# Brief: hollow-shaft joint actuator for light robot arms

**Who needs it**
- A public purchasing agency tenders joints for arms at technical colleges and research institutes.
- Each unit must drive, hold and measure one arm joint.
- The agency's workshops do repairs. Seals, shaft bearings, holding device and electronics must be replaceable without scrapping the motor.

**Performance**
- 9.6 N m rated, 34 N m peak, 150 W motor.
- 49 rpm, lightly loaded, on 48 V.
- 3.3 kg held level at 0.3 m.
- Lost motion at most 1 arc minute.
- Holds 34 N m without power. The arm's stop button only cuts the supply; the joint must then stop and hold by itself.
- Knows its output angle at power-up without a homing move. The arm has a 3.6 V backup cell.

**Fit**
- At most 80 mm across, 90 mm long and 900 g.
- A 10 mm cable bundle passes through the centre, shielded from fast-turning parts.
- Fixed side: frame plate 5 mm thick with a 54 mm opening and a 70 H7 rim 6 mm deep; eight M3 screws on a 64 mm circle, 45° apart, entered from the output side.
- Output side: link with a 50 H7 register 4 mm deep; eight M3 screws on a 44 mm circle, at 30° and 60° in each quadrant.
- Supply 24 to 48 V DC through XT30 plugs; CAN through three-pole plugs of 1.25 mm pitch. Both chain on to the next joint, from the end away from the output.

**Environment**
- Dry indoor rooms. No lubricant may reach the motor or electronics.

**Volume, cost and making**
- 1,500 a year.
- A premium product, though price still counts in the tender.
- The maker has CNC lathes and mills, sheet-metal work and assembly benches. Its suppliers cover castings, mouldings, grinding, heat treatment, plating, springs, circuit boards, motors, gears and bearings.

---

## What the arm asks of one joint

The payload needs 3.3 × 9.81 × 0.3 = 9.7 N m, just over the 9.6 N m asked for, so I rate the joint at 9.8 N m. The peak is 34 N m. Top speed is 5.13 rad/s, and 34 × 5.13 = 174 W, so peak torque and top speed cannot come together from 150 W. One arc minute is 0.09 mm at 0.3 m. The output must also resist tilting, for which I take 34 N m again.

## Everything around one hole

A motor beside the joint would leave the centre free. But a 50 mm stator in 5 mm walls is 60 mm wide; beside a 70 mm joint that makes 130 mm, against 80 allowed. So gear, motor, brake, encoder and driver stand in line around the bore.

A tube in one piece with the output cover carries the cables. It has a 12 mm bore, a 1.5 mm wall and 0.3 mm of air to the motor shaft around it, so the bundle never touches the fast shaft. A small bearing in the rear cover steadies its far end.

The output stands 10 mm proud: 5 for the frame plate, 4 for the link's register and 1 to run clear, provided that the frame's screw heads are sunk.

## A ratio between voltage and current

A small planetary gear has several arc minutes of backlash, so I choose a strain wave set. With 200 and 202 teeth, the flexspline fixed and the circular spline turning, the ratio is 202/2 = 101.

The motor gives 0.089 N m/A. At 49 rpm it turns at 4,950 rpm and generates 0.089 × 518 = 46 V, just inside 48. At a gear efficiency of 0.68, peak torque takes (34/101/0.68 + 0.014)/0.089 = 5.7 A, where 0.014 N m is seal drag. A ratio of 161 would need 74 V; a ratio of 51 would need 11 A.

A cup-shaped flexspline would be screwed down inside its own 34.4 mm sleeve. Eight M2 screws at a radius of 15 mm hold only 8 × 1,400 × 0.12 × 0.015 = 20 N m by friction. The hat shape puts them at 32 mm, where they hold 43 N m. A hardened 3 mm dowel can carry the brake's 45 N m alone: 45/0.032 = 1,406 N, or 200 MPa in shear. It stands in a radial slot, so that only the pilot centres the gear.

## Keeping the output square

Two thin ball bearings 11 mm apart could carry the output, but 0.01 mm of play across them becomes 0.27 mm at 0.3 m. One crossed roller bearing, 38 × 70 × 15.1, fits around the gear's sleeve and costs little length. With 18 of its 36 rollers facing each way on a 52 mm circle, the heaviest carries 4 × 34/(0.052 × 18 × sin 45°) = 205 N.

## A hollow shaft that keeps its grease

The shaft's bore is 15.6 mm. A 17 mm rear journal would leave a 0.7 mm wall, so the bearings are 25 × 32 × 4 in front and 20 × 27 × 4 behind.

The gear pushes the shaft with 2 × 34/0.0355 × 0.07 × tan 20° = 49 N. The front bearing takes this, shut in between a housing lip and a screwed retainer. The rear one floats under a wave washer.

The seal land runs at 6.7 m/s. It is a hardened stainless sleeve under a light lip of filled PTFE. A second lip closes the gap between shaft and tube. At 0.1 N/mm and a friction of 0.1 they drag 0.014 N m together.

## Holding on the fast side

A two-faced brake on the output, at 16 mm radius and a friction of 0.35, would need 34/(2 × 0.35 × 0.016) = 3 kN of spring force. On the motor shaft, six springs of 6.6 N suffice: 6 × 6.6 × 2 × 0.35 × 0.016 = 0.44 N m, or 45 N m at the output. A 24 V coil pulls the armature back 0.15 mm. Ground spacers set that gap, so the brake can be built and tried before it goes in.

## Angle, stop and supply

A two-track magnet ring on the motor shaft gives the angle, and the arm's cell keeps the turn count. A second ring on the tube would need no cell and would see the gear's wind-up, but adds a sensor and length. With a cell already in the arm, I leave it out.

Below 20 V, or above 54 V when a falling load feeds the rail, a comparator trips a latch. It turns off the motor bridge and opens the brake circuit without the controller.

The driver is a ring board under the rear cover. Its six MOSFETs give their heat to the cover through a pad squeezed from 2 to 1.7 mm. The supply rail's 5 A is within the 15 A of each XT30. Phase, brake and thermistor leads climb in wall channels and have 16 mm of slack, so they can be plugged in with the board lifted.

## Turned round parts, flat cut parts

At 1,500 a year I turn the housings from bar. A casting would still need every pilot, seat and sealing face machined. Most related seats therefore open to one side, for one chucking. Motor housing, shaft and output cover are 7075 for strength at threads and thin walls; the other aluminium parts are 6061. Armature and brake plate are laser cut and ground flat. Gear set, bearings, seals, motor, coil and connectors are bought.

## Building it, and opening it again

The stator is bonded into its housing. The rotor assembly enters from the gear side, followed by the seal retainer. The finished brake goes on behind, then its hub, a chosen shim and the magnet carrier. Gear and output bearing follow from the front; the wave generator goes in last, then the output cover. Encoder, driver and rear cover close the back.

For service, boards and brake come out to the rear, and rotor, shaft bearings and seals to the front. The stator stays.

## Check against the brief

- **9.6 N m rated:** the joint is rated at 9.8 N m, for which the motor needs about 1.8 A; gear life to be tested.
- **34 N m peak:** the gear clamp holds 43 N m. The circular spline is held by friction too, and needs the link's eight M3 screws for it: at 2 kN each they give 8 × 2,000 × 0.12 × 0.022 = 42 N m. The 5.7 A exceeds the 5 A or so that the phase plug, rated 6.5 A a contact, bears continuously with three leads loaded, so it is for short bursts; gear and heating to be tested.
- **49 rpm:** to be tested, with only 2 V in hand. On 24 V expect about half.
- **150 W motor:** met by the bought motor's rating.
- **3.3 kg at 0.3 m:** not shown; 9.8/(9.81 × 0.3) = 3.33 kg, where 9.6 N m would hold 3.26 kg, 1 % too little. But 9.8 N m leaves only 0.09 N m for the link's own weight, which the agency must give; a heavier link needs a higher rating. Gear life and heating are to be tested at 9.8 N m.
- **Lost motion:** to be tested with the motor holding; missed with the brake holding. The friction disc has 0.2 mm of play on its square hub, whose corners bear 5.9 mm off the middle of each flat: 0.2/5.9/101 = 0.00034 rad, or 1.2 arc minutes. The disc must fit its hub closer.
- **Holding 34 N m unpowered:** 45 N m by calculation at a friction of 0.35. It must stay above 0.27, which is to be tested.
- **Stop by supply cut:** missed. The joint stops once the rail leaves 20 to 54 V, which is to be tested. But a load sinking just fast enough to feed the electronics could hold a cut rail in between, and the joint would run on. It must not be released until it can also tell a live supply from a rail that a load feeds. How it senses that, even when another joint in the chain feeds the rail, has to be worked out; the model below does not have it. There is no brake resistor, so a supply that cannot take back braking energy will trip the latch; it then needs one ahead of the stop button, so that a cut still trips the latch.
- **Angle at power-up:** given while the cell is connected; that the turn count survives a supply cut with the joint still moving is to be tested.
- **Size and mass:** met; 70.1 mm across the label, 81.5 mm long, 780 g, against 80 mm, 90 mm and 900 g.
- **Cables, frame, link and plugs:** met but for the frame's fit, with the chain's wiring to be checked; 12 mm bore and the given patterns. The 70 H7 rim sits on the output bearing's outer ring, which must be ordered to h7; the model gives that only to the motor housing. In a chain the first XT30 carries all the joints, and 15 A is only three at 5 A, so the arm's supply needs a 15 A fuse, which the mounting sheet asks for. The chain branches off ahead of each joint's own 10 A fuse, which would pass only two.
- **Dry rooms:** met; the rear windows are open, so no splashing. Grease retention to be tested.
- **Repair:** met, but a burnt winding costs the motor housing too.
- **Cost:** not costed; the parts must be priced at 1,500 a year before the tender.

One more trade-off: peak thrust can shift the shaft by about 0.15 mm. The encoder gap of 0.5 mm allows for it.

design.py (build123d, millimetres) builds the pieces and their assembly, and ends with product, the parts list, where each made piece names the folder of its shop programs. Its other words: bodies: what moves as one, the first standing still; joins: how the copies of a body hold; joints: a tree, each at 0 in the pose drawn; after: joints that move first; stops: copies that meet at the end of a range; couples: gears, screws, belts and cables; springs: their two ends; cables: drawn only; order: each copy with the way it comes from, and how far; show: about six seconds of the product at work; stands: false if it is held, hung or bolted down; mounted: what a wall, door or bench holds; part_of: the larger machine; yearly: how many are made in a year; spec: the ratings, loads, sizes and flows of such a product; drives: what moves each axis; tools: tool points with their payload; unit: two parts of one bought reducer or screw; tolerances: datums, sizes and fits that matter, by piece. Part 1 of 2:

FILE: design.py
"""Hollow-shaft robot joint, flange 70, ratio 101, with brake, encoder and servo driver.

It stands on its output face. From the floor up: output cover, strain wave gear in a crossed roller bearing,
frameless motor, power-off brake, encoder, driver and rear cover.
A section is a list of (diameter, height) or (diameter, height, chamfer): up the outside, then down the bore.
Angles are seen from the rear, anticlockwise from +x.
"""
import math

from build123d import *


# ---------------------------------------------------------------- outside
FLANGE_D, BODY_D, OUTPUT_D, BORE_D = 70, 60, 50, 12
OUTPUT_H, SPLINE_H, NECK_H = 5, 4, 1
RING_H, BRIM_H, FLANGE_H = 14.1, 2.4, 9
MOTOR_H, MIDDLE_H, COVER_H, SOCKET_PROUD = 16, 21.5, 13.5, 4
SEAM, EDGE, LEAD_IN = 0.2, 0.3, 0.5  # chamfers
SLIP, GLUE, PRESS, BEARING_FIT, PILOT = 0.03, 0.04, 0.03, 0.01, 0.01  # fits, on the diameter; PILOT centres gear and encoder

SPLINE_Z = OUTPUT_H
INNER_RING_Z = SPLINE_Z + SPLINE_H
RING_Z = INNER_RING_Z + NECK_H
BRIM_Z = RING_Z + RING_H
MOTOR_Z = BRIM_Z + BRIM_H
MIDDLE_Z = MOTOR_Z + MOTOR_H
COVER_Z = MIDDLE_Z + MIDDLE_H
LENGTH = COVER_Z + COVER_H + SOCKET_PROUD

# ---------------------------------------------------------------- screws and hole circles
M2, M3 = 2, 3
PITCH = {M2: 0.4, M3: 0.5}
CLEAR = {M2: 2.4, M3: 3.5}
CLOSE_D, HEAD_ROOM_D, DRILL_POINT = 2.2, 4.2, 140
MOUNT_PCD, MOUNT_ANGLES = 64, range(0, 360, 45)
MOUNT_SINK = (3.5, 118)  # countersink at the rear mouths: diameter and angle
# Eight class 12.9 screws of 1.4 kN hold the brim by friction to 43 N m; a hardened dowel bears 45 N m without it, at 200 MPa in shear.
GEAR_ANGLES, GEAR_SINK, GEAR_THREAD = [a + 22.5 for a in MOUNT_ANGLES], 3.5, 6
OUTPUT_PCD, OUTPUT_ANGLES, OUTPUT_THREAD = 44, range(0, 360, 30), 6
POCKET_ANGLES = OUTPUT_ANGLES[::3]
HOUSING_PCD, HOUSING_ANGLES, HOUSING_THREAD = 54, range(75, 360, 90), 4.5
# A dowel is its diameter, its length and the depth of its reamed hole; it is shut in by two blind holes.
# The spigot alone centres the brake housing; its dowel only clocks it, in a wider drilled hole.
DOWEL, DOWEL_PCD, DOWEL_ANGLE, DOWEL_ROOM_D = (2, 6, 3.5), 55, 120, 2.2
# The pilot alone centres the brim; the gear dowel only clocks it, in a radial slot.
GEAR_DOWEL, GEAR_DOWEL_ANGLE, GEAR_SLOT_L = (3, 10, 5), 11.25, 3.6
REAM_STOCK, REAM_RUN = 0.2, 0.6
RETAINER_PCD, RETAINER_ANGLES, RETAINER_SINK_D = 42, range(45, 360, 90), 4.5
COVER_PCD, COVER_ANGLES, COVER_SINK, COVER_THREAD = 53, (50, 130, 210, 330), 2.3, 5
SEAT_PCD, SEAT_ANGLES = 52, [a - 12.5 for a in COVER_ANGLES]
POST_PCD, POST_ANGLES, POST_D = 50.6, (20, 106, 233, 307), 4.6
SENSOR_PCD, SENSOR_ANGLES = 42, range(30, 360, 120)

# ---------------------------------------------------------------- gear and output bearing, size 14
FLEX_TEETH, RING_TEETH = 200, 202
RATIO = RING_TEETH / (RING_TEETH - FLEX_TEETH)
MESH_D, MESH_Z, MESH_H = 35.5, 6.3, 6.5
SLEEVE_D, SLEEVE_WALL, KNEE_R, DIAPHRAGM_UP = 34.4, 0.25, 1.2, 0.4
# The brim centres the gear: its bore sits on the motor housing's pilot, and its spigot in the output bearing's outer ring.
BRIM_BORE, BRIM_SPIGOT_D, BRIM_SPIGOT_H, BRIM_RECESS_H = 54, 59, 1.45, 1.5
SPLINE_RECESS_D, SPLINE_RECESS_H, SPLINE_PILOT_H = 36.4, 0.8, 3.5
CROSS_BORE, CROSS_PCD, CROSS_Z, CROSS_GAP = 38, 52, 18.6, 0.6
ROLLER_D, ROLLER_L, ROLLERS = 4, 3.8, 36
LIP_BORE, LIP_D, LIP_H, LIP_SINK = 49, 58, 3.3, 0.5
BRIM_ORING, BRIM_GROOVE = (56, 1), (57, 1.5, 0.75)  # bore and cord; mean diameter, width and depth
OUTPUT_ORING, OUTPUT_GROOVE = (38, 0.6), (38.7, 1, 0.45)
WAVE_BORE, WAVE_D, WAVE_H, WAVE_Z, WAVE_OVAL = 25, 34, 6, 6.8, 0.35
WAVE_RACE, WAVE_BALL, WAVE_BALLS = 0.8, 3.175, 23
CAM_Z, CAM_H, CAM_COLLAR_D, CAM_PILOT_H = 8.3, 5.5, 27, 1.5
CAM_PCD, CAM_ANGLES, CAM_THREAD = 21, range(45, 360, 90), 5.5
TUBE_BEARING = (15, 21, 4)  # 6702; it slides on the tube and comes off with the rear cover
TUBE_D, TUBE_SEAT_D, TUBE_END = TUBE_BEARING[0] - BEARING_FIT, TUBE_BEARING[1] + 2 * BEARING_FIT, 75.8
# Two lips of carbon-filled PTFE keep the grease in the gear: bore, outside and width.
# At 0.1 N a mm and a friction of 0.1 they drag 0.014 N m together, 0.16 A of motor current.
SHAFT_SEAL, TUBE_SEAL, SEAL_ROOM, SEAL_PRESS = (26, 30, 3), (15, 17.8, 2), 0.1, 0.1

# ---------------------------------------------------------------- output cover
FACE_RECESS_D, FACE_RECESS_H, BORE_CHAMFER = 36, 0.3, 1
POCKET_W, POCKET_H, POCKET_BLEND = 6.6, 1.8, 2
OUTPUT_PILOT_TOP = OUTPUT_H + SPLINE_RECESS_H - 0.1
OUTPUT_COVER = [
    (FACE_RECESS_D, 0), (OUTPUT_D, 0, EDGE), (OUTPUT_D, OUTPUT_H, EDGE),
    (SPLINE_RECESS_D - SLIP, OUTPUT_H), (SPLINE_RECESS_D - SLIP, OUTPUT_PILOT_TOP, EDGE),
    (TUBE_D, OUTPUT_PILOT_TOP), (TUBE_D, TUBE_END, LEAD_IN),
    (BORE_D, TUBE_END, EDGE), (BORE_D, FACE_RECESS_H, BORE_CHAMFER), (FACE_RECESS_D, FACE_RECESS_H)]

# ---------------------------------------------------------------- motor, 18 slots and 20 poles
STATOR_D, STATOR_BORE, STACK_H, STACK_Z = 50, 29.8, 8, 33
SLOTS, YOKE_T, TOOTH_W, SHOE_T, SLOT_MOUTH = 18, 2, 2.4, 0.9, 1.4
COIL_RADII, COIL_WIDTHS, END_TURN, LINK_RING_H = (16.2, 22.4), (5.4, 7), 2, 0.4
ROTOR_D, ROTOR_BORE, ROTOR_H, MAGNET_T, MAGNET_ARC, POLES = 29, 22, 9, 1.5, 15, 20
ROTOR_Z = STACK_Z - (ROTOR_H - STACK_H) / 2
WINDING_TOP = STACK_Z + STACK_H + END_TURN + LINK_RING_H
KEY_W, KEY_L, KEY_DEPTH = 2, 6, 1.2  # DIN 6885 A
FRONT_BEARING, REAR_BEARING = (25, 32, 4), (20, 27, 4)  # 6705 and 6704, with C3 clearance for the warm aluminium shaft
FRONT_JOURNAL_D, REAR_JOURNAL_D = FRONT_BEARING[0] - BEARING_FIT, REAR_BEARING[0] + BEARING_FIT / 2  # a slip fit and a light press
# The front bearing locates the shaft and takes the cam's thrust of 49 N either way. Neither of its rings is pressed: the outer
# is shut in between the housing's lip and the seal retainer, the inner clamped between the shaft's collar and the seal sleeve.
# The rear bearing floats. Its wave washer takes up the play of both, and keeps the front one on the retainer at rated torque.
FRONT_BEARING_Z, REAR_BEARING_Z, WAVE_WASHER_GAP, WAVE_WASHER_FREE = 25.7, 42.3, 0.7, 1.3

# ---------------------------------------------------------------- motor housing
# Seals, both bearings and the rotor come out on the gear side, and the bonded stator stays.
PILOT_H, RETAINER_SEAT, RETAINER_ROOM_D = 1.1, 0.3, 48.5
FRONT_LIP_BORE, FRONT_WALL_TOP, END_TURN_ROOM_D = 30, 3.9, 48
FRONT_LIP = FRONT_BEARING_Z + FRONT_BEARING[2] - MOTOR_Z
SEAL_ORING, SEAL_GROOVE = (35, 1), (36, 1.5, 0.75)
MOTOR_HOUSING = [
    (RETAINER_ROOM_D, -PILOT_H, EDGE), (BRIM_BORE - PILOT, -PILOT_H, EDGE), (BRIM_BORE - PILOT, 0),
    (FLANGE_D, 0, EDGE), (FLANGE_D, FLANGE_H, LEAD_IN), (BODY_D, FLANGE_H), (BODY_D, MOTOR_H, SEAM),
    (STATOR_D, MOTOR_H, EDGE), (STATOR_D, STACK_Z - MOTOR_Z), (END_TURN_ROOM_D, STACK_Z - MOTOR_Z),
    (END_TURN_ROOM_D, FRONT_WALL_TOP), (FRONT_LIP_BORE, FRONT_WALL_TOP), (FRONT_LIP_BORE, FRONT_LIP),
    (FRONT_BEARING[1], FRONT_LIP), (FRONT_BEARING[1], RETAINER_SEAT, EDGE), (RETAINER_ROOM_D, RETAINER_SEAT)]

# ---------------------------------------------------------------- seal retainer and sleeve
# The retainer is centred on the bearing's outer ring, and nips one of full width as its flange seats.
RETAINER_Z, RETAINER_D, RETAINER_T, RETAINER_NIP = MOTOR_Z + RETAINER_SEAT, 48, 1.5, 0.03
NOSE_D, NOSE_H, NOSE_BORE, NOSE_ROOT = 32.5, 5.2, 26.6, 0.9
RETAINER_SHOULDER, SEAL_FLOOR = FRONT_BEARING_Z + RETAINER_NIP - RETAINER_Z, -4.4
SEAL_RETAINER = [
    (NOSE_D, -NOSE_H, LEAD_IN), (NOSE_D, -RETAINER_T, NOSE_ROOT), (RETAINER_D, -RETAINER_T, SEAM), (RETAINER_D, 0),
    (FRONT_BEARING[1] + SLIP, 0, EDGE), (FRONT_BEARING[1] + SLIP, RETAINER_SHOULDER),
    (SHAFT_SEAL[1], RETAINER_SHOULDER, SEAM), (SHAFT_SEAL[1], SEAL_FLOOR), (NOSE_BORE, SEAL_FLOOR), (NOSE_BORE, -NOSE_H)]
# The sleeve is the seal's hard land. Its press fit tightens with warmth, and the cam's collar stands behind it.
SHAFT_END_D, SLEEVE_Z = 24.8, CAM_Z + CAM_H + CAM_PILOT_H + 0.1
SLEEVE_L = FRONT_BEARING_Z - SLEEVE_Z
SEAL_SLEEVE = [(SHAFT_SEAL[0], 0, EDGE), (SHAFT_SEAL[0], SLEEVE_L), (SHAFT_END_D - PRESS, SLEEVE_L, SEAM), (SHAFT_END_D - PRESS, 0)]

# ---------------------------------------------------------------- brake housing
SPIGOT_H, SPIGOT_BORE, TOP_SPIGOT_D = 1.2, 47.6, 57
MIDDLE_TOP = MIDDLE_H + SPIGOT_H
MIDDLE_BORE, WEB_UNDER, WEB_TOP, WEB_BORE, LEDGE = 48, 3.5, 5.5, 23, 6.5
REAR_HUB_D, REAR_HUB_END = 30.5, REAR_BEARING_Z - MIDDLE_Z
BRAKE_D = 46
CHANNEL_R, CHANNEL_W = 23.8, 7  # lead channels in the wall, between the screw lobes
CHANNELS = [(a + 14, b - 14) for a, b in zip(COVER_ANGLES, [*SEAT_ANGLES[1:], SEAT_ANGLES[0] + 360])]
PHASE_ANGLE, THERMISTOR_ANGLE, BRAKE_LEAD_ANGLE = 270, 90, 0
PORT_R, PORT_SIZE = 23.7, (6.4, 9.5, 2.2)  # lead ports through the web, wide enough for the plugs
BRAKE_HOUSING = [
    (STATOR_D - PILOT, -SPIGOT_H, EDGE), (STATOR_D - PILOT, 0), (BODY_D, 0, SEAM), (BODY_D, MIDDLE_H, SEAM),
    (TOP_SPIGOT_D - SLIP, MIDDLE_H), (TOP_SPIGOT_D - SLIP, MIDDLE_TOP, EDGE),
    (MIDDLE_BORE, MIDDLE_TOP, EDGE), (MIDDLE_BORE, LEDGE), (BRAKE_D, LEDGE, EDGE), (BRAKE_D, WEB_TOP), (WEB_BORE, WEB_TOP),
    (WEB_BORE, REAR_HUB_END + REAR_BEARING[2] + WAVE_WASHER_GAP), (REAR_BEARING[1], REAR_HUB_END + REAR_BEARING[2] + WAVE_WASHER_GAP),
    (REAR_BEARING[1], REAR_HUB_END, EDGE), (SPIGOT_BORE, REAR_HUB_END), (SPIGOT_BORE, -SPIGOT_H)]
SHIELD_D, SHIELD_BORE, SHIELD_T = 47, 31, 0.5
SHIELD_Z = MIDDLE_Z + WEB_UNDER - SHIELD_T

# ---------------------------------------------------------------- brake
# Six springs of 6.6 N on two faces at radius 16 with a friction of 0.35 hold 0.44 N m, 45 N m at the output.
# Against their 40 N the coil pulls 100 N when hot, and 48 N across a gap worn to 0.25.
# It is built and tried aside. On its free springs the stack stands 1.65 high: the spacers, which stand in the body on spigots,
# guide the armature already, and the screws have 2.3 of thread to draw it down. The hub goes in last, with the coil on.
BRAKE_Z, BRAKE_H, BRAKE_BORE, BRAKE_PCD = MIDDLE_Z + WEB_TOP, 6, 21, 41
COIL_BORE, COIL_D, COIL_DEPTH, COIL_H, LEAD_SLOT_W, LEAD_SLOT_H = 26, 36, 4.3, 4, 3, 2.5
BODY_ANGLES = (15, 135, 240)  # uneven: they keep clear of the lead ports, and the body fits only with its leads at their channel
PLATE_ANGLES, SPRING_ANGLES = range(60, 360, 120), range(30, 360, 60)
AIR_GAP, ARMATURE_T, DISC_T, PLATE_T = 0.15, 1.5, 1.5, 1.5
ARMATURE_BORE, PLATE_BORE, GUIDE_W = 22, 28, 4.7
DISC_D, LINING_T, DISC_COLLAR_D, DISC_COLLAR_H, DISC_PLAY = 35.5, 0.2, 27, 0.4, 0.2
SPRING_HOLE_D, SPRING_HOLE_H = 2.8, 4.5
SPRING_D, SPRING_WIRE, SPRING_COILS, SPRING_FREE = 2.5, 0.4, 7, 6.3
SPRING_FITTED = SPRING_HOLE_H + AIR_GAP
SPACER_D, SPACER_H = 4.4, AIR_GAP + ARMATURE_T + DISC_T
SPACER_SPIGOT, SPACER_HOLE = (3.2, 1.2), (3.3, 1.4)  # diameter and length
HUB_SQUARE, HUB_D, HUB_H, HUB_BORE, HUB_FLATS, HUB_CLEAR = 22, 25, 2, 19, 18.2, 0.3
POLE_Z = BRAKE_Z + BRAKE_H
ARMATURE_Z = POLE_Z + AIR_GAP
DISC_Z = ARMATURE_Z + ARMATURE_T
PLATE_Z = DISC_Z + DISC_T
HUB_Z = DISC_Z + HUB_CLEAR
BRAKE_BODY = [(BRAKE_D - SLIP, 0, EDGE), (BRAKE_D - SLIP, BRAKE_H, SEAM), (BRAKE_BORE, BRAKE_H, SEAM), (BRAKE_BORE, 0, EDGE)]
BRAKE_HUB = [(HUB_D, 0, EDGE), (HUB_D, HUB_H), (HUB_FLATS - 0.4, HUB_H), (HUB_FLATS - 0.4, 0, 0.7)]
BRAKE_SPACER = [
    (SPACER_SPIGOT[0], -SPACER_SPIGOT[1], SEAM), (SPACER_SPIGOT[0], 0), (SPACER_D, 0), (SPACER_D, SPACER_H),
    (CLOSE_D, SPACER_H), (CLOSE_D, -SPACER_SPIGOT[1])]

# ---------------------------------------------------------------- encoder
# The carrier is centred by a plain bore on the shaft, and turned by a four-pin socket in the notches of its rim.
# Its shim, 0.1 to 0.4 thick, is chosen with a depth gauge from the brake housing's rim, for a gap of 0.5 between ring and sensor.
# Peak thrust moves the shaft through the front bearing's play, and leaves 0.2 of that gap at the least.
NUT_D, NUT_PITCH, RELIEF_D, RELIEF_W = 18, 0.5, 17.3, 1.3
SHIM = (19, 26, 0.2)  # DIN 988
CARRIER_Z, CARRIER_D, CARRIER_H, CARRIER_BOSS, CARRIER_FLANGE = HUB_Z + HUB_H + SHIM[2], 36, 4.25, 1.25, 2.25
CARRIER_PILOT_H, SHAFT_PILOT_H = 1.7, 1.3
SPANNER_R, SPANNER_W, SPANNER_CORNER, SPANNER_ANGLES = 16.6, 4, 0.8, range(0, 360, 90)
MAGNET_BORE, MAGNET_D, MAGNET_H, SENSOR_R, MASTER_TRACK_R = 21.5, 33, 1, 13.5, 15.25
MAGNET_SEAT_D = MAGNET_BORE - GLUE / 2
MAGNET_CARRIER = [
    (HUB_D, 0), (HUB_D, CARRIER_BOSS), (CARRIER_D, CARRIER_BOSS), (CARRIER_D, CARRIER_FLANGE),
    (MAGNET_SEAT_D, CARRIER_FLANGE), (MAGNET_SEAT_D, CARRIER_H, EDGE),
    (NUT_D, CARRIER_H), (NUT_D, CARRIER_PILOT_H), (HUB_BORE, CARRIER_PILOT_H), (HUB_BORE, 0, SEAM)]
SEAT_Z, SEAT_D, SEAT_BORE, SEAT_T, SEAT_PILOT_H, SEAT_H = MIDDLE_Z + MIDDLE_TOP, 56.4, 37, 1.2, 1.3, 4
NOTCH_R, NOTCH_W, NOTCH_CORNER = 23.2, 8, 1.6
SCREW_NOTCH_W = 3  # the cover screws pass the seat's rim in open notches
SIGNAL_ANGLES, SOCKET_FLOOR = (BRAKE_LEAD_ANGLE, THERMISTOR_ANGLE), 0.3  # the seat is cut down under these two sockets
LEAD_ANGLES = (PHASE_ANGLE, *SIGNAL_ANGLES)
ENCODER_SEAT = [
    (MIDDLE_BORE - SLIP, -SEAT_PILOT_H, EDGE), (MIDDLE_BORE - SLIP, 0), (SEAT_D, 0), (SEAT_D, SEAT_T),
    (SEAT_BORE, SEAT_T), (SEAT_BORE, -SEAT_PILOT_H, EDGE)]
SENSOR_BOARD_D, SENSOR_BOARD_T, BOARD_BORE = 47.4, 1, 17
SENSOR_BOARD_Z = SEAT_Z - SEAT_PILOT_H - SENSOR_BOARD_T

# ---------------------------------------------------------------- motor shaft
SHAFT_Z, SHAFT_BORE, COLLAR_D, WAIST_D = CAM_Z + CAM_H, 15.6, 26.6, 19.8
SHAFT_L = CARRIER_Z + CARRIER_H - SHAFT_Z
FRONT_SEAT, ROTOR_SEAT, REAR_SEAT, HUB_SEAT = (z - SHAFT_Z for z in (FRONT_BEARING_Z, ROTOR_Z, REAR_BEARING_Z, HUB_Z))
NUT_SEAT = CARRIER_Z + SHAFT_PILOT_H - SHAFT_Z
TUBE_ROOM_H = TUBE_SEAL[2] + SEAL_ROOM
KEY_AT = ROTOR_SEAT + ROTOR_H / 2
MOTOR_SHAFT = [
    (SHAFT_END_D, 0, EDGE), (SHAFT_END_D, FRONT_SEAT), (FRONT_JOURNAL_D, FRONT_SEAT + LEAD_IN), (FRONT_JOURNAL_D, FRONT_SEAT + FRONT_BEARING[2]),
    (COLLAR_D, FRONT_SEAT + FRONT_BEARING[2]), (COLLAR_D, ROTOR_SEAT), (ROTOR_BORE - GLUE, ROTOR_SEAT), (ROTOR_BORE - GLUE, REAR_SEAT, EDGE),
    (REAR_JOURNAL_D, REAR_SEAT), (REAR_JOURNAL_D, REAR_SEAT + REAR_BEARING[2]), (WAIST_D, REAR_SEAT + REAR_BEARING[2] + LEAD_IN),
    (WAIST_D, HUB_SEAT), (HUB_BORE - PILOT, HUB_SEAT), (HUB_BORE - PILOT, NUT_SEAT, SEAM),
    (NUT_D, NUT_SEAT), (NUT_D, SHAFT_L, EDGE), (SHAFT_BORE, SHAFT_L, SEAM),
    (SHAFT_BORE, TUBE_ROOM_H), (TUBE_SEAL[1], TUBE_ROOM_H), (TUBE_SEAL[1], 0, SEAM)]

# ---------------------------------------------------------------- driver and sockets: (x, y, turn) on the board
XT30_SIZE, XT30_KEY, XT30_WALL, XT30_DEPTH, XT30_PITCH, XT30_HOLE = (10.2, 5.2, 10.7), 1.7, 0.6, 6, 5, 1.8  # Amass XT30UPB-M
DRIVER_Z, DRIVER_T, DRIVER_GAP = SEAT_Z + SEAT_H, 1.6, 0.5
DRIVER_TOP = DRIVER_Z + DRIVER_T
POWER_AT = [(-18.4, y, 0) for y in (-3.15, 3.15)]
CAN_AT, CAN_SIZE, CAN_PITCH, CAN_HOLE = [(-20.4, 12.5, 60), (-15.4, 10.3, 60)], (5.5, 3.2, 4.2), 1.25, 0.5
BATTERY_AT, PROGRAM_AT, SH_DEPTH, SH_H = (-10.6, 15.1, 35), (6.5, 23.3, 0), 2.9, 4.25
SOCKET_OFFSET = 0.45  # a wafer's body stands this far behind its place
# A plug is its nose, inside the socket, and its grip: length, width and height of each.
MOTOR_SOCKET_R, MOTOR_SOCKET, PHASE_PITCH = 20.7, (7.6, 10, 2), 2
SIGNAL_SOCKET_R, SIGNAL_SOCKET, SIGNAL_PITCH = 21.3, (SH_H, 4, SH_DEPTH), 1
MOTOR_PLUG, MOTOR_GRIP, SIGNAL_PLUG, SIGNAL_GRIP = (4, 7.4, 1.6), (1.3, 8.4, 1.8), (3, 3, 1.8), (2, 4, 2.8)
LATCH_BACK, LATCH = 0.8, (1.2, 0.35, 0.6)
STACK_AT, STACK_SOCKET, STACK_PITCH = (-9.8, -9.8, 45), (3, 5.4, 3.8), 1.27  # joins the two boards
FET_SIZE, FET_PITCH, FET_Y = (3.3, 3.3, 1), 4.1, -22.3
FET_AT = [((k - 2.5) * FET_PITCH, FET_Y, 0) for k in range(6)]
PAD_SIZE, PAD_T, PAD_SQUEEZED, PAD_SINK, PAD_ROOM = (24, 5, 1.5), 2, 1.7, 0.5, 0.2
LEAD_R, PHASE_D, BRAKE_LEAD_D, THERMISTOR_LEAD_D = 25.7, 1.2, 0.8, 0.6
# Each lead has a loop in its channel, so that it is plugged in and out with the driver held 15 above its posts.
LEAD_SLACK, LEAD_LANE, WIDE_BEND, TIGHT_BEND = 16, 0.7, 3.7, 2.4

# ---------------------------------------------------------------- rear cover
BOSS_D, BOSS_H, OPENING_D = 28.5, 0.5, 19  # a low land for a cable guide
BOSS_PCD, BOSS_ANGLES, BOSS_THREAD = 24, range(65, 360, 90), 3
LIGHT_AT, LIGHT_D, EARTH_AT = (11.6, 14.3), 2, (25.4, -9.2)
COVER_RECESS_H, COVER_BORE, ROOF_T = SPIGOT_H + SEAT_T, 46.6, 2
COVER_HUB_END = DRIVER_TOP + DRIVER_GAP - COVER_Z
HEAT_LAND = DRIVER_TOP + FET_SIZE[2] + PAD_SQUEEZED - PAD_SINK - COVER_Z
BAY_R, BAY_W, DEEP_RING_R = 24.4, 8, 18.8  # bays between the screw lobes
DEEP_BAYS, HEAT_BAY, DEEP_RING = [(-5, 35), (65, 115), (145, 195)], (225, 315), (-25, 226)
WINDOW_R, WINDOW_CORNER = 28.2, 1.6
WINDOW_ANGLES = (164, 196)
WINDOW = [(-12.8, -7.3), (-12.8, 8.8), (-6.2, 14.1), (-10.1, 19.7), (-16.3, 15.5), (-21.1, 18.4)]
PROGRAM_WINDOW = (7.6, 6.7)
REAR_COVER = [
    (BODY_D, 0, SEAM), (BODY_D, COVER_H, LEAD_IN), (BOSS_D, COVER_H), (BOSS_D, COVER_H + BOSS_H, SEAM),
    (OPENING_D, COVER_H + BOSS_H, LEAD_IN), (OPENING_D, COVER_HUB_END + TUBE_BEARING[2]), (TUBE_SEAT_D, COVER_HUB_END + TUBE_BEARING[2]),
    (TUBE_SEAT_D, COVER_HUB_END, EDGE), (COVER_BORE, COVER_HUB_END), (COVER_BORE, COVER_RECESS_H),
    (TOP_SPIGOT_D, COVER_RECESS_H), (TOP_SPIGOT_D, 0, EDGE)]

LABEL_SIZE, LABEL_T, LABEL_ANGLE, LABEL_Z, LABEL_TILT = (20, 10, 1.5), 0.1, 9, 24.3, 6

# ---------------------------------------------------------------- ratings
RATED_NM, PEAK_NM, PEAK_RPM, GRAMS, VOLTS, WATTS = 9.8, 34, 49, 780, 48, 150
PAYLOAD_KG = 3.3  # held level at 0.3 m


# ================================================================ shared geometry
def polar(r, angle):
    return r * math.cos(math.radians(angle)), r * math.sin(math.radians(angle))


def on_circle(d, angles, z=0):
    return [(*polar(d / 2, a), z) for a in angles]


def chamfered(section):
    """The corners of a section as (radius, height), with its chamfers cut."""
    points, out = [Vector(p[0] / 2, p[1]) for p in section], []
    for k, (corner, at) in enumerate(zip(section, points)):
        if len(corner) == 3:
            out += [at + (points[j % len(points)] - at).normalized() * corner[2] for j in (k - 1, k + 1)]
        else:
            out.append(at)
    return [(p.X, p.Y) for p in out]


def half_section(section):
    with BuildSketch(Plane.XZ) as sketch:
        Polygon(*chamfered(section), align=None)
    return sketch.sketch


def annulus(d, bore, z=0):
    with BuildSketch(Plane.XY.offset(z)) as sketch:
        Circle(d / 2)
        Circle(bore / 2, mode=Mode.SUBTRACT)
    return sketch.sketch


def circles(d, places, z=0):
    with BuildSketch(Plane.XY.offset(z)) as sketch:
        with Locations(*[p[:2] for p in places]):
            Circle(d / 2)
    return sketch.sketch


def arc_slots(r, width, spans, z=0):
    with BuildSketch(Plane.XY.offset(z)) as sketch:
        for start, end in spans:
            SlotArc(Edge.make_circle(r, start_angle=start, end_angle=end), width)
    return sketch.sketch


def face_groove(groove, z):
    mean, width, _ = groove
    return annulus(mean + width, mean - width, z)


def point_length(d):
    return d / 2 / math.tan(math.radians(DRILL_POINT / 2))


def core_depth(size, thread):
    return thread + 3 * PITCH[size]


def blind_hole(d, depth):
    """A drilled hole that goes down from z = 0."""
    with BuildPart() as hole:
        revolve(half_section([(0, -depth - point_length(d)), (d, -depth), (d, 0), (0, 0)]), Axis.Z)
    return hole.part


def blind_thread(size, thread):
    with BuildPart() as hole:
        add(blind_hole(size - PITCH[size], core_depth(size, thread)))
        extrude(circles(size, [(0, 0)]), -thread)
    return hole.part


def dowel_hole(dowel):
    d, _, depth = dowel
    with BuildPart() as hole:
        add(blind_hole(d - REAM_STOCK, depth + REAM_RUN))
        extrude(circles(d, [(0, 0)]), -depth)
    return hole.part


UPWARD = (180, 0, 0)
STANDING = (Align.CENTER, Align.CENTER, Align.MIN)


# ================================================================ made pieces
def output_face():
    """What stands of the output face between the four screw pockets."""
    with BuildSketch() as face:
        Circle(OUTPUT_D / 2)
        with PolarLocations(OUTPUT_PCD / 2 + POCKET_W / 2, len(POCKET_ANGLES)):
            SlotCenterToCenter(POCKET_W, POCKET_W, mode=Mode.SUBTRACT)
        mouths = [v for v in face.vertices() if math.hypot(v.X, v.Y) > OUTPUT_D / 2 - 0.01 and min(abs(v.X), abs(v.Y)) > 1]
        fillet(mouths, POCKET_BLEND)
    return face.sketch


def make_output_cover():
    with BuildPart() as cover:
        revolve(half_section(OUTPUT_COVER), Axis.Z)
        with BuildSketch():
            Circle(OUTPUT_D / 2 + 1)
            add(output_face(), mode=Mode.SUBTRACT)
        extrude(amount=POCKET_H, mode=Mode.SUBTRACT)
        extrude(circles(CLEAR[M3], on_circle(OUTPUT_PCD, OUTPUT_ANGLES)), OUTPUT_H, mode=Mode.SUBTRACT)
    return cover.part


def make_motor_housing():
    with BuildPart() as housing:
        revolve(half_section(MOTOR_HOUSING), Axis.Z)
        extrude(face_groove(BRIM_GROOVE, 0), BRIM_GROOVE[2], mode=Mode.SUBTRACT)
        extrude(face_groove(SEAL_GROOVE, RETAINER_SEAT), SEAL_GROOVE[2], mode=Mode.SUBTRACT)
        extrude(circles(M2, on_circle(RETAINER_PCD, RETAINER_ANGLES)), FRONT_WALL_TOP, mode=Mode.SUBTRACT)
        with Locations(*on_circle(MOUNT_PCD, MOUNT_ANGLES, FLANGE_H)):
            CounterSinkHole(M3 / 2, MOUNT_SINK[0] / 2, FLANGE_H, MOUNT_SINK[1])
        with Locations(*on_circle(MOUNT_PCD, [GEAR_DOWEL_ANGLE])):
            add(dowel_hole(GEAR_DOWEL), rotation=UPWARD, mode=Mode.SUBTRACT)
        with Locations(*on_circle(MOUNT_PCD, GEAR_ANGLES)):
            add(blind_thread(M2, GEAR_THREAD), rotation=UPWARD, mode=Mode.SUBTRACT)
        with Locations(*on_circle(HOUSING_PCD, HOUSING_ANGLES, MOTOR_H)):
            add(blind_thread(M2, HOUSING_THREAD), mode=Mode.SUBTRACT)
        with Locations(*on_circle(DOWEL_PCD, [DOWEL_ANGLE], MOTOR_H)):
            add(dowel_hole(DOWEL), mode=Mode.SUBTRACT)
    return housing.part


def lead_ports(z=0):
    with BuildSketch(Plane.XY.offset(z)) as ports:
        with PolarLocations(PORT_R, 2, THERMISTOR_ANGLE):
            RectangleRounded(*PORT_SIZE)
    return ports.sketch


def make_brake_housing():
    with BuildPart() as housing:
        revolve(half_section(BRAKE_HOUSING), Axis.Z)
        extrude(annulus(SPIGOT_BORE, REAR_HUB_D, REAR_HUB_END), WEB_UNDER - REAR_HUB_END, mode=Mode.SUBTRACT)
        extrude(arc_slots(CHANNEL_R, CHANNEL_W, CHANNELS, LEDGE), MIDDLE_TOP, dir=(0, 0, 1), mode=Mode.SUBTRACT)
        extrude(lead_ports(-SPIGOT_H), LEDGE + SPIGOT_H, mode=Mode.SUBTRACT)
        screws = on_circle(HOUSING_PCD, HOUSING_ANGLES)
        extrude(circles(CLEAR[M2], screws), LEDGE, mode=Mode.SUBTRACT)
        extrude(circles(HEAD_ROOM_D, screws, LEDGE), MIDDLE_TOP, mode=Mode.SUBTRACT)
        extrude(circles(CLEAR[M2], on_circle(BRAKE_PCD, BODY_ANGLES)), WEB_TOP, mode=Mode.SUBTRACT)
        with Locations(*on_circle(COVER_PCD, COVER_ANGLES, MIDDLE_TOP), *on_circle(SEAT_PCD, SEAT_ANGLES, MIDDLE_TOP)):
            add(blind_thread(M2, COVER_THREAD), mode=Mode.SUBTRACT)
        with Locations(*on_circle(DOWEL_PCD, [DOWEL_ANGLE])):
            add(blind_hole(DOWEL_ROOM_D, DOWEL[2]), rotation=UPWARD, mode=Mode.SUBTRACT)
    return housing.part


def windows():
    """The curved window for power, CAN and battery, and the one for programming."""
    first, last = (polar(WINDOW_R, a) for a in WINDOW_ANGLES)
    with BuildSketch() as sketch:
        with BuildLine():
            Polyline(last, *WINDOW, first)
            ThreePointArc(first, (-WINDOW_R, 0), last)
        make_face()
        fillet(sketch.vertices(), WINDOW_CORNER)
        with Locations(PROGRAM_AT[:2]):
            RectangleRounded(*PROGRAM_WINDOW, WINDOW_CORNER)
    return sketch.sketch


def pad_pocket():
    length, width, corner = PAD_SIZE
    with BuildSketch(Plane.XY.offset(HEAT_LAND)) as pocket, Locations((0, FET_Y)):
        RectangleRounded(length + 2 * PAD_ROOM, width + 2 * PAD_ROOM, corner + PAD_ROOM)
    return pocket.sketch


def make_rear_cover():
    roof = COVER_H - ROOF_T
    with BuildPart() as cover:
        revolve(half_section(REAR_COVER), Axis.Z)
        extrude(annulus(COVER_BORE, BOSS_D), HEAT_LAND, mode=Mode.SUBTRACT)
        extrude(arc_slots(BAY_R, BAY_W, [HEAT_BAY]), HEAT_LAND, dir=(0, 0, 1), mode=Mode.SUBTRACT)
        extrude(arc_slots(BAY_R, BAY_W, DEEP_BAYS), roof, dir=(0, 0, 1), mode=Mode.SUBTRACT)
        extrude(arc_slots(DEEP_RING_R, BAY_W, [DEEP_RING]), roof, dir=(0, 0, 1), mode=Mode.SUBTRACT)
        extrude(pad_pocket(), PAD_SINK, mode=Mode.SUBTRACT)
        extrude(windows(), COVER_H + BOSS_H, dir=(0, 0, 1), mode=Mode.SUBTRACT)
        with Locations(*on_circle(COVER_PCD, COVER_ANGLES, COVER_H)):
            CounterBoreHole(CLEAR[M2] / 2, HEAD_ROOM_D / 2, COVER_SINK)
        with Locations(*on_circle(BOSS_PCD, BOSS_ANGLES, COVER_H + BOSS_H), (*EARTH_AT, COVER_H)):
            add(blind_thread(M2, BOSS_THREAD), mode=Mode.SUBTRACT)
        with Locations(LIGHT_AT):
            Hole(LIGHT_D / 2)
    return cover.part


def make_motor_shaft():
    with BuildPart() as shaft:
        revolve(half_section(MOTOR_SHAFT), Axis.Z)
        extrude(annulus(HUB_BORE, RELIEF_D, NUT_SEAT), RELIEF_W, mode=Mode.SUBTRACT)
        with Locations((0, 0, HUB_SEAT)), PolarLocations((HUB_FLATS - SLIP) / 2, 2):
            Box(1, HUB_BORE, NUT_SEAT - HUB_SEAT, align=(Align.MIN, Align.CENTER, Align.MIN), mode=Mode.SUBTRACT)
        with BuildSketch(Plane.YZ.offset(ROTOR_BORE / 2 - KEY_DEPTH)), Locations((0, KEY_AT)):
            SlotOverall(KEY_L, KEY_W, rotation=90)
        extrude(amount=KEY_W, mode=Mode.SUBTRACT)
        with Locations(*on_circle(CAM_PCD, CAM_ANGLES)):
            add(blind_thread(M2, CAM_THREAD), rotation=UPWARD, mode=Mode.SUBTRACT)
    return shaft.part


def make_seal_sleeve():
    with BuildPart() as sleeve:
        revolve(half_section(SEAL_SLEEVE), Axis.Z)
    return sleeve.part


def make_seal_retainer():
    with BuildPart() as retainer:
        revolve(half_section(SEAL_RETAINER), Axis.Z)
        with Locations(*on_circle(RETAINER_PCD, RETAINER_ANGLES, -RETAINER_T)), Locations(Rot(*UPWARD)):
            CounterSinkHole(CLEAR[M2] / 2, RETAINER_SINK_D / 2, RETAINER_T, counter_sink_angle=90)
    return retainer.part


def make_shield_plate():
    with BuildPart() as shield:
        extrude(annulus(SHIELD_D, SHIELD_BORE), SHIELD_T)
        extrude(lead_ports(), SHIELD_T, mode=Mode.SUBTRACT)
        with Locations(*on_circle(BRAKE_PCD, BODY_ANGLES)):
            Hole(CLEAR[M2] / 2)
    return shield.part


def make_brake_body():
    floor = BRAKE_H - COIL_DEPTH
    with BuildPart() as body:
        revolve(half_section(BRAKE_BODY), Axis.Z)
        extrude(annulus(COIL_D, COIL_BORE, floor), COIL_DEPTH, mode=Mode.SUBTRACT)
        with Locations((BRAKE_PCD / 2, 0, BRAKE_H - LEAD_SLOT_H)):
            Box(BRAKE_D - COIL_D, LEAD_SLOT_W, LEAD_SLOT_H, align=STANDING, mode=Mode.SUBTRACT)
        extrude(circles(SPRING_HOLE_D, on_circle(BRAKE_PCD, SPRING_ANGLES), BRAKE_H), -SPRING_HOLE_H, mode=Mode.SUBTRACT)
        extrude(circles(SPACER_HOLE[0], on_circle(BRAKE_PCD, PLATE_ANGLES), BRAKE_H), -SPACER_HOLE[1], mode=Mode.SUBTRACT)
        with Locations(*on_circle(BRAKE_PCD, [*BODY_ANGLES, *PLATE_ANGLES])):
            Hole(M2 / 2)
    return body.part


def make_armature():
    with BuildPart() as armature:
        with BuildSketch():
            add(annulus(BRAKE_D, ARMATURE_BORE))
            with PolarLocations(BRAKE_PCD / 2 + GUIDE_W / 2, len(PLATE_ANGLES), PLATE_ANGLES[0]):
                SlotCenterToCenter(GUIDE_W, GUIDE_W, mode=Mode.SUBTRACT)
        extrude(amount=ARMATURE_T)
    return armature.part


def make_brake_plate():
    with BuildPart() as plate:
        extrude(annulus(BRAKE_D + 0.5, PLATE_BORE), PLATE_T)
        with Locations(*on_circle(BRAKE_PCD, PLATE_ANGLES)):
            Hole(CLEAR[M2] / 2)
    return plate.part


def make_brake_spacer():
    with BuildPart() as spacer:
        revolve(half_section(BRAKE_SPACER), Axis.Z)
    return spacer.part


def make_brake_spring():
    with BuildPart() as spring:
        extrude(annulus(SPRING_D, SPRING_D - 2 * SPRING_WIRE), SPRING_FITTED)
    return spring.part


def hub_bore():
    with BuildSketch() as bore:
        Circle((HUB_BORE + SLIP) / 2)
        Rectangle(HUB_FLATS, HUB_SQUARE, mode=Mode.INTERSECT)
    return bore.sketch


def make_brake_hub():
    with BuildPart() as square:
        Box(HUB_SQUARE, HUB_SQUARE, HUB_H, align=STANDING)
        chamfer(square.edges().group_by(Axis.Z)[0], EDGE)
    with BuildPart() as hub:
        revolve(half_section(BRAKE_HUB), Axis.Z)
        add(square.part, mode=Mode.INTERSECT)
        extrude(hub_bore(), HUB_H, mode=Mode.SUBTRACT)
    return hub.part


def spanner_notches():
    with BuildSketch() as notches, PolarLocations(SPANNER_R + SPANNER_W / 2, len(SPANNER_ANGLES)):
        RectangleRounded(SPANNER_W, SPANNER_W, SPANNER_CORNER)
    return notches.sketch


def make_magnet_carrier():
    with BuildPart() as carrier:
        revolve(half_section(MAGNET_CARRIER), Axis.Z)
        extrude(spanner_notches(), CARRIER_FLANGE, mode=Mode.SUBTRACT)
    return carrier.part


def lead_notches(z=0):
    with BuildSketch(Plane.XY.offset(z)) as notches:
        for angle in LEAD_ANGLES:
            with PolarLocations(NOTCH_R + NOTCH_W / 2, 1, angle):
                RectangleRounded(NOTCH_W, NOTCH_W, NOTCH_CORNER)
    return notches.sketch


def screw_notches(angles):
    with BuildSketch() as notches:
        for angle in angles:
            with PolarLocations((COVER_PCD + SCREW_NOTCH_W) / 2, 1, angle):
                SlotCenterToCenter(SCREW_NOTCH_W, SCREW_NOTCH_W)
    return notches.sketch


def make_encoder_seat():
    posts = on_circle(POST_PCD, POST_ANGLES)
    with BuildPart() as seat:
        revolve(half_section(ENCODER_SEAT), Axis.Z)
        extrude(circles(POST_D, posts, SEAT_T), SEAT_H - SEAT_T)
        extrude(circles(M2, posts), SEAT_H, mode=Mode.SUBTRACT)
        extrude(lead_notches(-SEAT_PILOT_H), SEAT_PILOT_H + SEAT_T, mode=Mode.SUBTRACT)
        extrude(screw_notches(COVER_ANGLES), SEAT_T, mode=Mode.SUBTRACT)
        with Locations(*[Location((0, 0, SOCKET_FLOOR), a) for a in SIGNAL_ANGLES]):
            Box(SEAT_D / 2, NOTCH_W, SEAT_T, align=(Align.MIN, Align.CENTER, Align.MIN), mode=Mode.SUBTRACT)
        with Locations(*on_circle(SENSOR_PCD, SENSOR_ANGLES)):
            Hole(M2 / 2)
        with Locations(*on_circle(SEAT_PCD, SEAT_ANGLES)):
            Hole(CLOSE_D / 2)
    return seat.part


def make_encoder_board():
    with BuildPart() as board:
        extrude(annulus(SENSOR_BOARD_D, BOARD_BORE), SENSOR_BOARD_T)
        with Locations(*on_circle(SENSOR_PCD, SENSOR_ANGLES)):
            Hole(CLOSE_D / 2)
    return board.part


def on_board(at, z=0):
    return Location((at[0], at[1], z), at[2])


def make_driver_board():
    rim = COVER_BORE / 2 - DRIVER_GAP
    with BuildPart() as board:
        with BuildSketch() as outline:
            Circle(rim)
            add(arc_slots(BAY_R, BAY_W - 2 * DRIVER_GAP, [*DEEP_BAYS, HEAT_BAY]))
            fillet([v for v in outline.vertices() if abs(math.hypot(v.X, v.Y) - rim) < 0.01], 1)
            Circle(BOARD_BORE / 2, mode=Mode.SUBTRACT)
        extrude(amount=DRIVER_T)
        with Locations(*on_circle(POST_PCD, POST_ANGLES)):
            Hole(CLOSE_D / 2)
        with Locations(*map(on_board, POWER_AT)), GridLocations(XT30_PITCH, 0, 2, 1):
            Hole(XT30_HOLE / 2)
        with Locations(*map(on_board, CAN_AT)), GridLocations(CAN_PITCH, 0, 3, 1):
            Hole(CAN_HOLE / 2)
    return board.part


def make_thermal_pad():
    with BuildPart() as pad:
        with BuildSketch():
            RectangleRounded(*PAD_SIZE)
        extrude(amount=PAD_T)
    return pad.part


# ================================================================ bought: strain wave gear set, teeth not drawn
def make_circular_spline():
    top = SPLINE_H + SPLINE_PILOT_H
    with BuildPart() as spline:
        revolve(half_section([
            (OUTPUT_D, 0, EDGE), (OUTPUT_D, SPLINE_H, EDGE), (CROSS_BORE - PILOT, SPLINE_H), (CROSS_BORE - PILOT, top, EDGE),
            (MESH_D, top, EDGE), (MESH_D, SPLINE_RECESS_H), (SPLINE_RECESS_D, SPLINE_RECESS_H), (SPLINE_RECESS_D, 0, SEAM)]), Axis.Z)
        extrude(face_groove(OUTPUT_GROOVE, 0), OUTPUT_GROOVE[2], mode=Mode.SUBTRACT)
        with Locations(*on_circle(OUTPUT_PCD, OUTPUT_ANGLES)):
            Hole(CLEAR[M3] / 2)
    return spline.part


def make_flexspline():
    """Hat shaped: toothed band, thin sleeve, diaphragm and brim."""
    # The cam flexes the sleeve oval; it is drawn round, at the major diameter
    mouth, r, top = MESH_Z - BRIM_Z, SLEEVE_D / 2, DIAPHRAGM_UP + SLEEVE_WALL
    with BuildPart() as hat:
        with BuildSketch(Plane.XZ) as wall:
            Polygon((r, mouth), (r + SLEEVE_WALL, mouth), (r + SLEEVE_WALL, DIAPHRAGM_UP), (BRIM_BORE / 2, DIAPHRAGM_UP),
                    (BRIM_BORE / 2, top), (r, top), align=None)
            fillet(wall.vertices().sort_by_distance((r, top, 0))[1], KNEE_R)
            fillet(wall.vertices().sort_by_distance((r, top, 0))[0], KNEE_R + SLEEVE_WALL)
        revolve(axis=Axis.Z)
        revolve(half_section([(BRIM_SPIGOT_D - PILOT, -BRIM_SPIGOT_H, EDGE), (BRIM_SPIGOT_D - PILOT, 0), (FLANGE_D, 0, EDGE),
                              (FLANGE_D, BRIM_H, EDGE), (BRIM_BORE, BRIM_H, EDGE), (BRIM_BORE, -BRIM_SPIGOT_H)]), Axis.Z)
        extrude(annulus(MESH_D - 0.1, SLEEVE_D, mouth), MESH_H)
        with Locations(*on_circle(MOUNT_PCD, MOUNT_ANGLES)):
            Hole(CLEAR[M3] / 2)
        with Locations(*on_circle(MOUNT_PCD, GEAR_ANGLES)):
            Hole(CLEAR[M2] / 2)
        with BuildSketch(), PolarLocations(MOUNT_PCD / 2, 1, GEAR_DOWEL_ANGLE):
            SlotOverall(GEAR_SLOT_L, GEAR_DOWEL[0] + 2 * PILOT)
        extrude(amount=BRIM_H, mode=Mode.SUBTRACT)
    return hat.part


def oval(d, bore=0):
    with BuildSketch() as sketch:
        Ellipse((d + WAVE_OVAL) / 2, (d - WAVE_OVAL) / 2)
        if bore:
            Ellipse((bore + WAVE_OVAL) / 2, (bore - WAVE_OVAL) / 2, mode=Mode.SUBTRACT)
    return sketch.sketch


def make_wave_cam():
    shoulder = WAVE_Z + WAVE_H - CAM_Z
    with BuildPart() as cam:
        extrude(oval(WAVE_BORE), shoulder)
        revolve(half_section([(0, shoulder), (CAM_COLLAR_D, shoulder), (CAM_COLLAR_D, CAM_H + CAM_PILOT_H),
                              (SHAFT_END_D + PILOT, CAM_H + CAM_PILOT_H, EDGE), (SHAFT_END_D + PILOT, CAM_H), (0, CAM_H)]), Axis.Z)
        Hole(SHAFT_BORE / 2)
        with Locations(*on_circle(CAM_PCD, CAM_ANGLES)):
            Hole(CLOSE_D / 2)
    return cam.part


def make_flexible_bearing():
    pitch = (WAVE_BORE + WAVE_D) / 2
    angles = [360 * k / WAVE_BALLS for k in range(WAVE_BALLS)]
    with BuildPart() as bearing:
        extrude(oval(WAVE_BORE + 2 * WAVE_RACE, WAVE_BORE), WAVE_H)
        extrude(oval(WAVE_D, WAVE_D - 2 * WAVE_RACE), WAVE_H)
        with Locations(*[on_board((*polar((pitch + WAVE_OVAL * math.cos(math.radians(2 * a))) / 2, a), a + 90), WAVE_H / 2) for a in angles]):
            Sphere(WAVE_BALL / 2)
    return bearing.part


# ================================================================ bought: bearings and seals
def raceway(z):
    """The square channel of the crossed rollers, standing on its corner."""
    half = (ROLLER_D + 0.06) / math.sqrt(2)
    return half_section([(CROSS_PCD, z - half), (CROSS_PCD + 2 * half, z), (CROSS_PCD, z + half), (CROSS_PCD - 2 * half, z)])

def make_cross_outer_ring():
    seat, bore, floor = LIP_SINK + LIP_H, CROSS_PCD + CROSS_GAP, RING_H - BRIM_RECESS_H
    with BuildPart() as ring:
        revolve(half_section([
            (FLANGE_D, 0, LEAD_IN), (FLANGE_D, RING_H, LEAD_IN), (BRIM_SPIGOT_D, RING_H, EDGE), (BRIM_SPIGOT_D, floor),
            (bore, floor), (bore, seat), (LIP_D, seat), (LIP_D, 0, LEAD_IN)]), Axis.Z)
        revolve(raceway(CROSS_Z - RING_Z), Axis.Z, mode=Mode.SUBTRACT)
        extrude(face_groove(BRIM_GROOVE, floor), -BRIM_GROOVE[2], mode=Mode.SUBTRACT)
        with Locations(*on_circle(MOUNT_PCD, [GEAR_DOWEL_ANGLE], RING_H)):
            add(blind_hole(GEAR_DOWEL[0] + 0.2, GEAR_DOWEL[1] - GEAR_DOWEL[2] - BRIM_H + EDGE), mode=Mode.SUBTRACT)
        with Locations(*on_circle(MOUNT_PCD, MOUNT_ANGLES)), Locations(Rot(*UPWARD)):
            CounterSinkHole(CLEAR[M3] / 2, CLEAR[M3] / 2 + EDGE, counter_sink_angle=90)
        with Locations(*on_circle(MOUNT_PCD, GEAR_ANGLES)), Locations(Rot(*UPWARD)):
            CounterBoreHole(CLEAR[M2] / 2, HEAD_ROOM_D / 2, GEAR_SINK)
    return ring.part


def make_cross_inner_ring():
    step, top, d = NECK_H + LIP_SINK + LIP_H + 0.4, NECK_H + RING_H - 0.5, CROSS_PCD - CROSS_GAP
    with BuildPart() as ring:
        revolve(half_section([(LIP_BORE - NECK_H, 0), (LIP_BORE, NECK_H), (LIP_BORE, step), (d, step), (d, top),
                              (CROSS_BORE, top, EDGE), (CROSS_BORE, 0)]), Axis.Z)
        extrude(face_groove(OUTPUT_GROOVE, 0), OUTPUT_GROOVE[2], mode=Mode.SUBTRACT)
        revolve(raceway(CROSS_Z - INNER_RING_Z), Axis.Z, mode=Mode.SUBTRACT)
        with Locations(*on_circle(OUTPUT_PCD, OUTPUT_ANGLES)):
            add(blind_thread(M3, OUTPUT_THREAD), rotation=UPWARD, mode=Mode.SUBTRACT)
    return ring.part


def make_cross_roller():
    with BuildPart() as roller:
        Cylinder(ROLLER_D / 2, ROLLER_L)
    return roller.part


def make_lip_seal():
    wall = 1
    with BuildPart() as seal:
        revolve(half_section([
            (LIP_BORE + wall, 0), (LIP_D, 0), (LIP_D, LIP_H, EDGE), (LIP_D - 2 * wall, LIP_H), (LIP_D - 2 * wall, wall),
            (LIP_BORE + 3 * wall, wall), (LIP_BORE + 2 * wall, LIP_H - EDGE), (LIP_BORE + wall, LIP_H - EDGE), (LIP_BORE - 0.2, LIP_H - wall)]), Axis.Z)
    return seal.part


def make_rotary_seal(size):
    """A thin lip, drawn as fitted, that points down into the grease, and the case that holds it."""
    bore, d, width = size
    lip, case, back = 0.25, 0.45, 0.8
    with BuildPart() as seal:
        revolve(half_section([
            (d + SEAL_PRESS, 0, SEAM), (d + SEAL_PRESS, width, SEAM), (bore + 2 * lip, width), (bore - SLIP, lip), (bore - SLIP, 0),
            (bore + 2 * lip, 0), (bore + 4 * lip, width - back), (d - 2 * case, width - back), (d - 2 * case, 0)]), Axis.Z)
    return seal.part


def ball_row(bearing, play=0):
    bore, d, width = bearing
    with BuildPart() as row, Locations((0, 0, width / 2)):
        Torus((bore + d) / 4, 0.14 * (d - bore) + play)
    return row.part


def make_inner_ring(bearing):
    bore, d, width = bearing
    with BuildPart() as ring:
        extrude(annulus(bore + 0.32 * (d - bore), bore), width)
        chamfer(ring.edges().filter_by(GeomType.CIRCLE).sort_by(SortBy.RADIUS)[:2], SEAM)
        add(ball_row(bearing, SLIP), mode=Mode.SUBTRACT)
    return ring.part


def make_outer_ring(bearing):
    # The shields and the row of balls are drawn in one with the outer ring
    bore, d, width = bearing
    with BuildPart() as ring:
        extrude(annulus(d, d - 0.3 * (d - bore)), width)
        chamfer(ring.edges().filter_by(GeomType.CIRCLE).sort_by(SortBy.RADIUS)[-2:], SEAM)
        extrude(annulus(d - 1, bore + 0.32 * (d - bore) + 0.1, EDGE), width - 2 * EDGE)
        add(ball_row(bearing))
    return ring.part


def make_wave_washer():
    """Drawn at its free height, 0.6 more than the gap in which it presses."""
    inner, outer, strip, waves, steps = 12, 13.3, 0.3, 4, 12
    rise = (WAVE_WASHER_FREE - strip) / 2
    with BuildPart() as wave:
        for k in range(steps + 1):
            with BuildSketch(Plane.XZ.rotated((0, 0, 360 / waves * k / steps))):
                with Locations(((inner + outer) / 2, rise * math.cos(2 * math.pi * k / steps))):
                    Rectangle(outer - inner, strip)
        loft()
    with BuildPart() as washer, PolarLocations(0, waves):
        add(wave.part)
    return washer.part


def make_o_ring(size):
    bore, cord = size
    with BuildPart() as ring:
        Torus((bore + cord) / 2, cord / 2)
    return ring.part


# ================================================================ bought: frameless motor, brake parts, encoder ring
def make_stator():
    with BuildPart() as stator:
        with BuildSketch():
            add(annulus(STATOR_BORE + 2 * SHOE_T, STATOR_BORE))
            with PolarLocations(STATOR_BORE / 2, SLOTS, 180 / SLOTS):
                Rectangle(4 * SHOE_T, SLOT_MOUTH, mode=Mode.SUBTRACT)
            with PolarLocations((STATOR_D + STATOR_BORE) / 4, SLOTS):
                Rectangle((STATOR_D - STATOR_BORE) / 2 - SHOE_T, TOOTH_W)
            add(annulus(STATOR_D - GLUE, STATOR_D - 2 * YOKE_T))
        extrude(amount=STACK_H)
    return stator.part


def make_stator_winding():
    """Eighteen tooth coils and the ring that links them in star."""
    with BuildPart() as coil:
        for r, width in zip(COIL_RADII, COIL_WIDTHS):
            with BuildSketch(Plane.YZ.offset(r)), Locations((0, STACK_H / 2)):
                RectangleRounded(width, STACK_H + 2 * END_TURN, END_TURN)
        loft()
        Box(STATOR_D, TOOTH_W, STACK_H, align=STANDING, mode=Mode.SUBTRACT)
    with BuildPart() as winding:
        with PolarLocations(0, SLOTS):
            add(coil.part)
        extrude(annulus(2 * COIL_RADII[1] - 0.4, 2 * COIL_RADII[1] - 6, STACK_H + END_TURN), LINK_RING_H)
    return winding.part


def make_thermistor():
    with BuildPart() as bead:
        Box(2, 2, 1, align=STANDING)
        fillet(bead.edges().group_by(Axis.Z)[-1], EDGE)
    return bead.part


def make_rotor_yoke():
    with BuildPart() as yoke:
        revolve(half_section([(ROTOR_D - 2 * MAGNET_T, 0), (ROTOR_D - 2 * MAGNET_T, ROTOR_H), (ROTOR_BORE, ROTOR_H, EDGE), (ROTOR_BORE, 0, EDGE)]), Axis.Z)
        Box(ROTOR_BORE / 2 + KEY_W - KEY_DEPTH + 0.2, KEY_W + SLIP, ROTOR_H, align=(Align.MIN, Align.CENTER, Align.MIN), mode=Mode.SUBTRACT)
    return yoke.part


def make_rotor_magnet():
    inner = ROTOR_D - 2 * MAGNET_T
    with BuildPart() as magnet:
        revolve(half_section([(ROTOR_D, 0), (ROTOR_D, STACK_H), (inner, STACK_H), (inner, 0)]), Axis.Z, MAGNET_ARC)
    return magnet.part


def make_brake_coil():
    with BuildPart() as coil:
        extrude(annulus(COIL_D - 0.2, COIL_BORE + 0.2), COIL_H)
        chamfer(coil.edges().filter_by(GeomType.CIRCLE), EDGE)
    return coil.part


def make_friction_disc():
    with BuildPart() as disc:
        extrude(annulus(DISC_D, PLATE_BORE), DISC_T)
        extrude(circles(PLATE_BORE, [(0, 0)], LINING_T), DISC_T - 2 * LINING_T)
        extrude(circles(DISC_COLLAR_D, [(0, 0)], LINING_T), DISC_T + DISC_COLLAR_H - LINING_T)
        with BuildSketch():
            Rectangle(HUB_SQUARE + DISC_PLAY, HUB_SQUARE + DISC_PLAY)
            Circle((HUB_D + DISC_PLAY) / 2, mode=Mode.INTERSECT)
        extrude(amount=DISC_T + DISC_COLLAR_H, mode=Mode.SUBTRACT)
    return disc.part


def make_shim():
    with BuildPart() as shim:
        extrude(annulus(SHIM[1], SHIM[0] + GLUE), SHIM[2])
    return shim.part


def make_encoder_ring():
    with BuildPart() as ring:
        extrude(annulus(MAGNET_D, MAGNET_BORE), MAGNET_H)
        chamfer(ring.edges().filter_by(GeomType.CIRCLE).sort_by(SortBy.RADIUS)[:2], SEAM)
    return ring.part


# ================================================================ bought: sockets, plugs and power stage
def make_power_socket():
    length, width, height = XT30_SIZE
    with BuildPart() as shell:
        with BuildSketch() as outline:
            Rectangle(length, width)
            chamfer(outline.vertices().group_by(Axis.X)[-1], XT30_KEY)
            fillet(outline.vertices(), EDGE)
        extrude(amount=height)
        with BuildSketch(Plane.XY.offset(height)) as mouth:
            Rectangle(length - 2 * XT30_WALL, width - 2 * XT30_WALL)
            chamfer(mouth.vertices().group_by(Axis.X)[-1], XT30_KEY - XT30_WALL / 2)
        extrude(amount=-XT30_DEPTH, mode=Mode.SUBTRACT)
        with GridLocations(XT30_PITCH, 0, 2, 1):
            Hole(1)
    return shell.part


def make_power_pin():
    tail, tip = -DRIVER_T - 0.8, XT30_SIZE[2] - 0.8
    with BuildPart() as pin:
        revolve(half_section([(0, tail), (XT30_HOLE - 0.2, tail), (XT30_HOLE - 0.2, 0), (2, 0), (2, tip, LEAD_IN), (0, tip)]), Axis.Z)
    return pin.part


def make_upright_socket(size, poles, pitch, tail=0):
    """A shrouded wafer with a keying slot; its pins go tail deep into the board."""
    length, depth, height = size
    wall, floor, pin = 0.45, 1, 0.3
    with BuildPart() as wafer:
        with Locations((0, SOCKET_OFFSET)):
            Box(length, depth, height, align=STANDING)
        with Locations((0, SOCKET_OFFSET, floor)):
            Box(length - 2 * wall, depth - 2 * wall, height, align=STANDING, mode=Mode.SUBTRACT)
        with Locations((0, SOCKET_OFFSET + depth / 2, height / 2)):
            Box((poles - 1) * pitch, depth / 2, height, align=STANDING, mode=Mode.SUBTRACT)
        with Locations((0, 0, -tail)), GridLocations(pitch, 0, poles, 1):
            Box(pin, pin, tail + height - floor, align=STANDING)
    return wafer.part
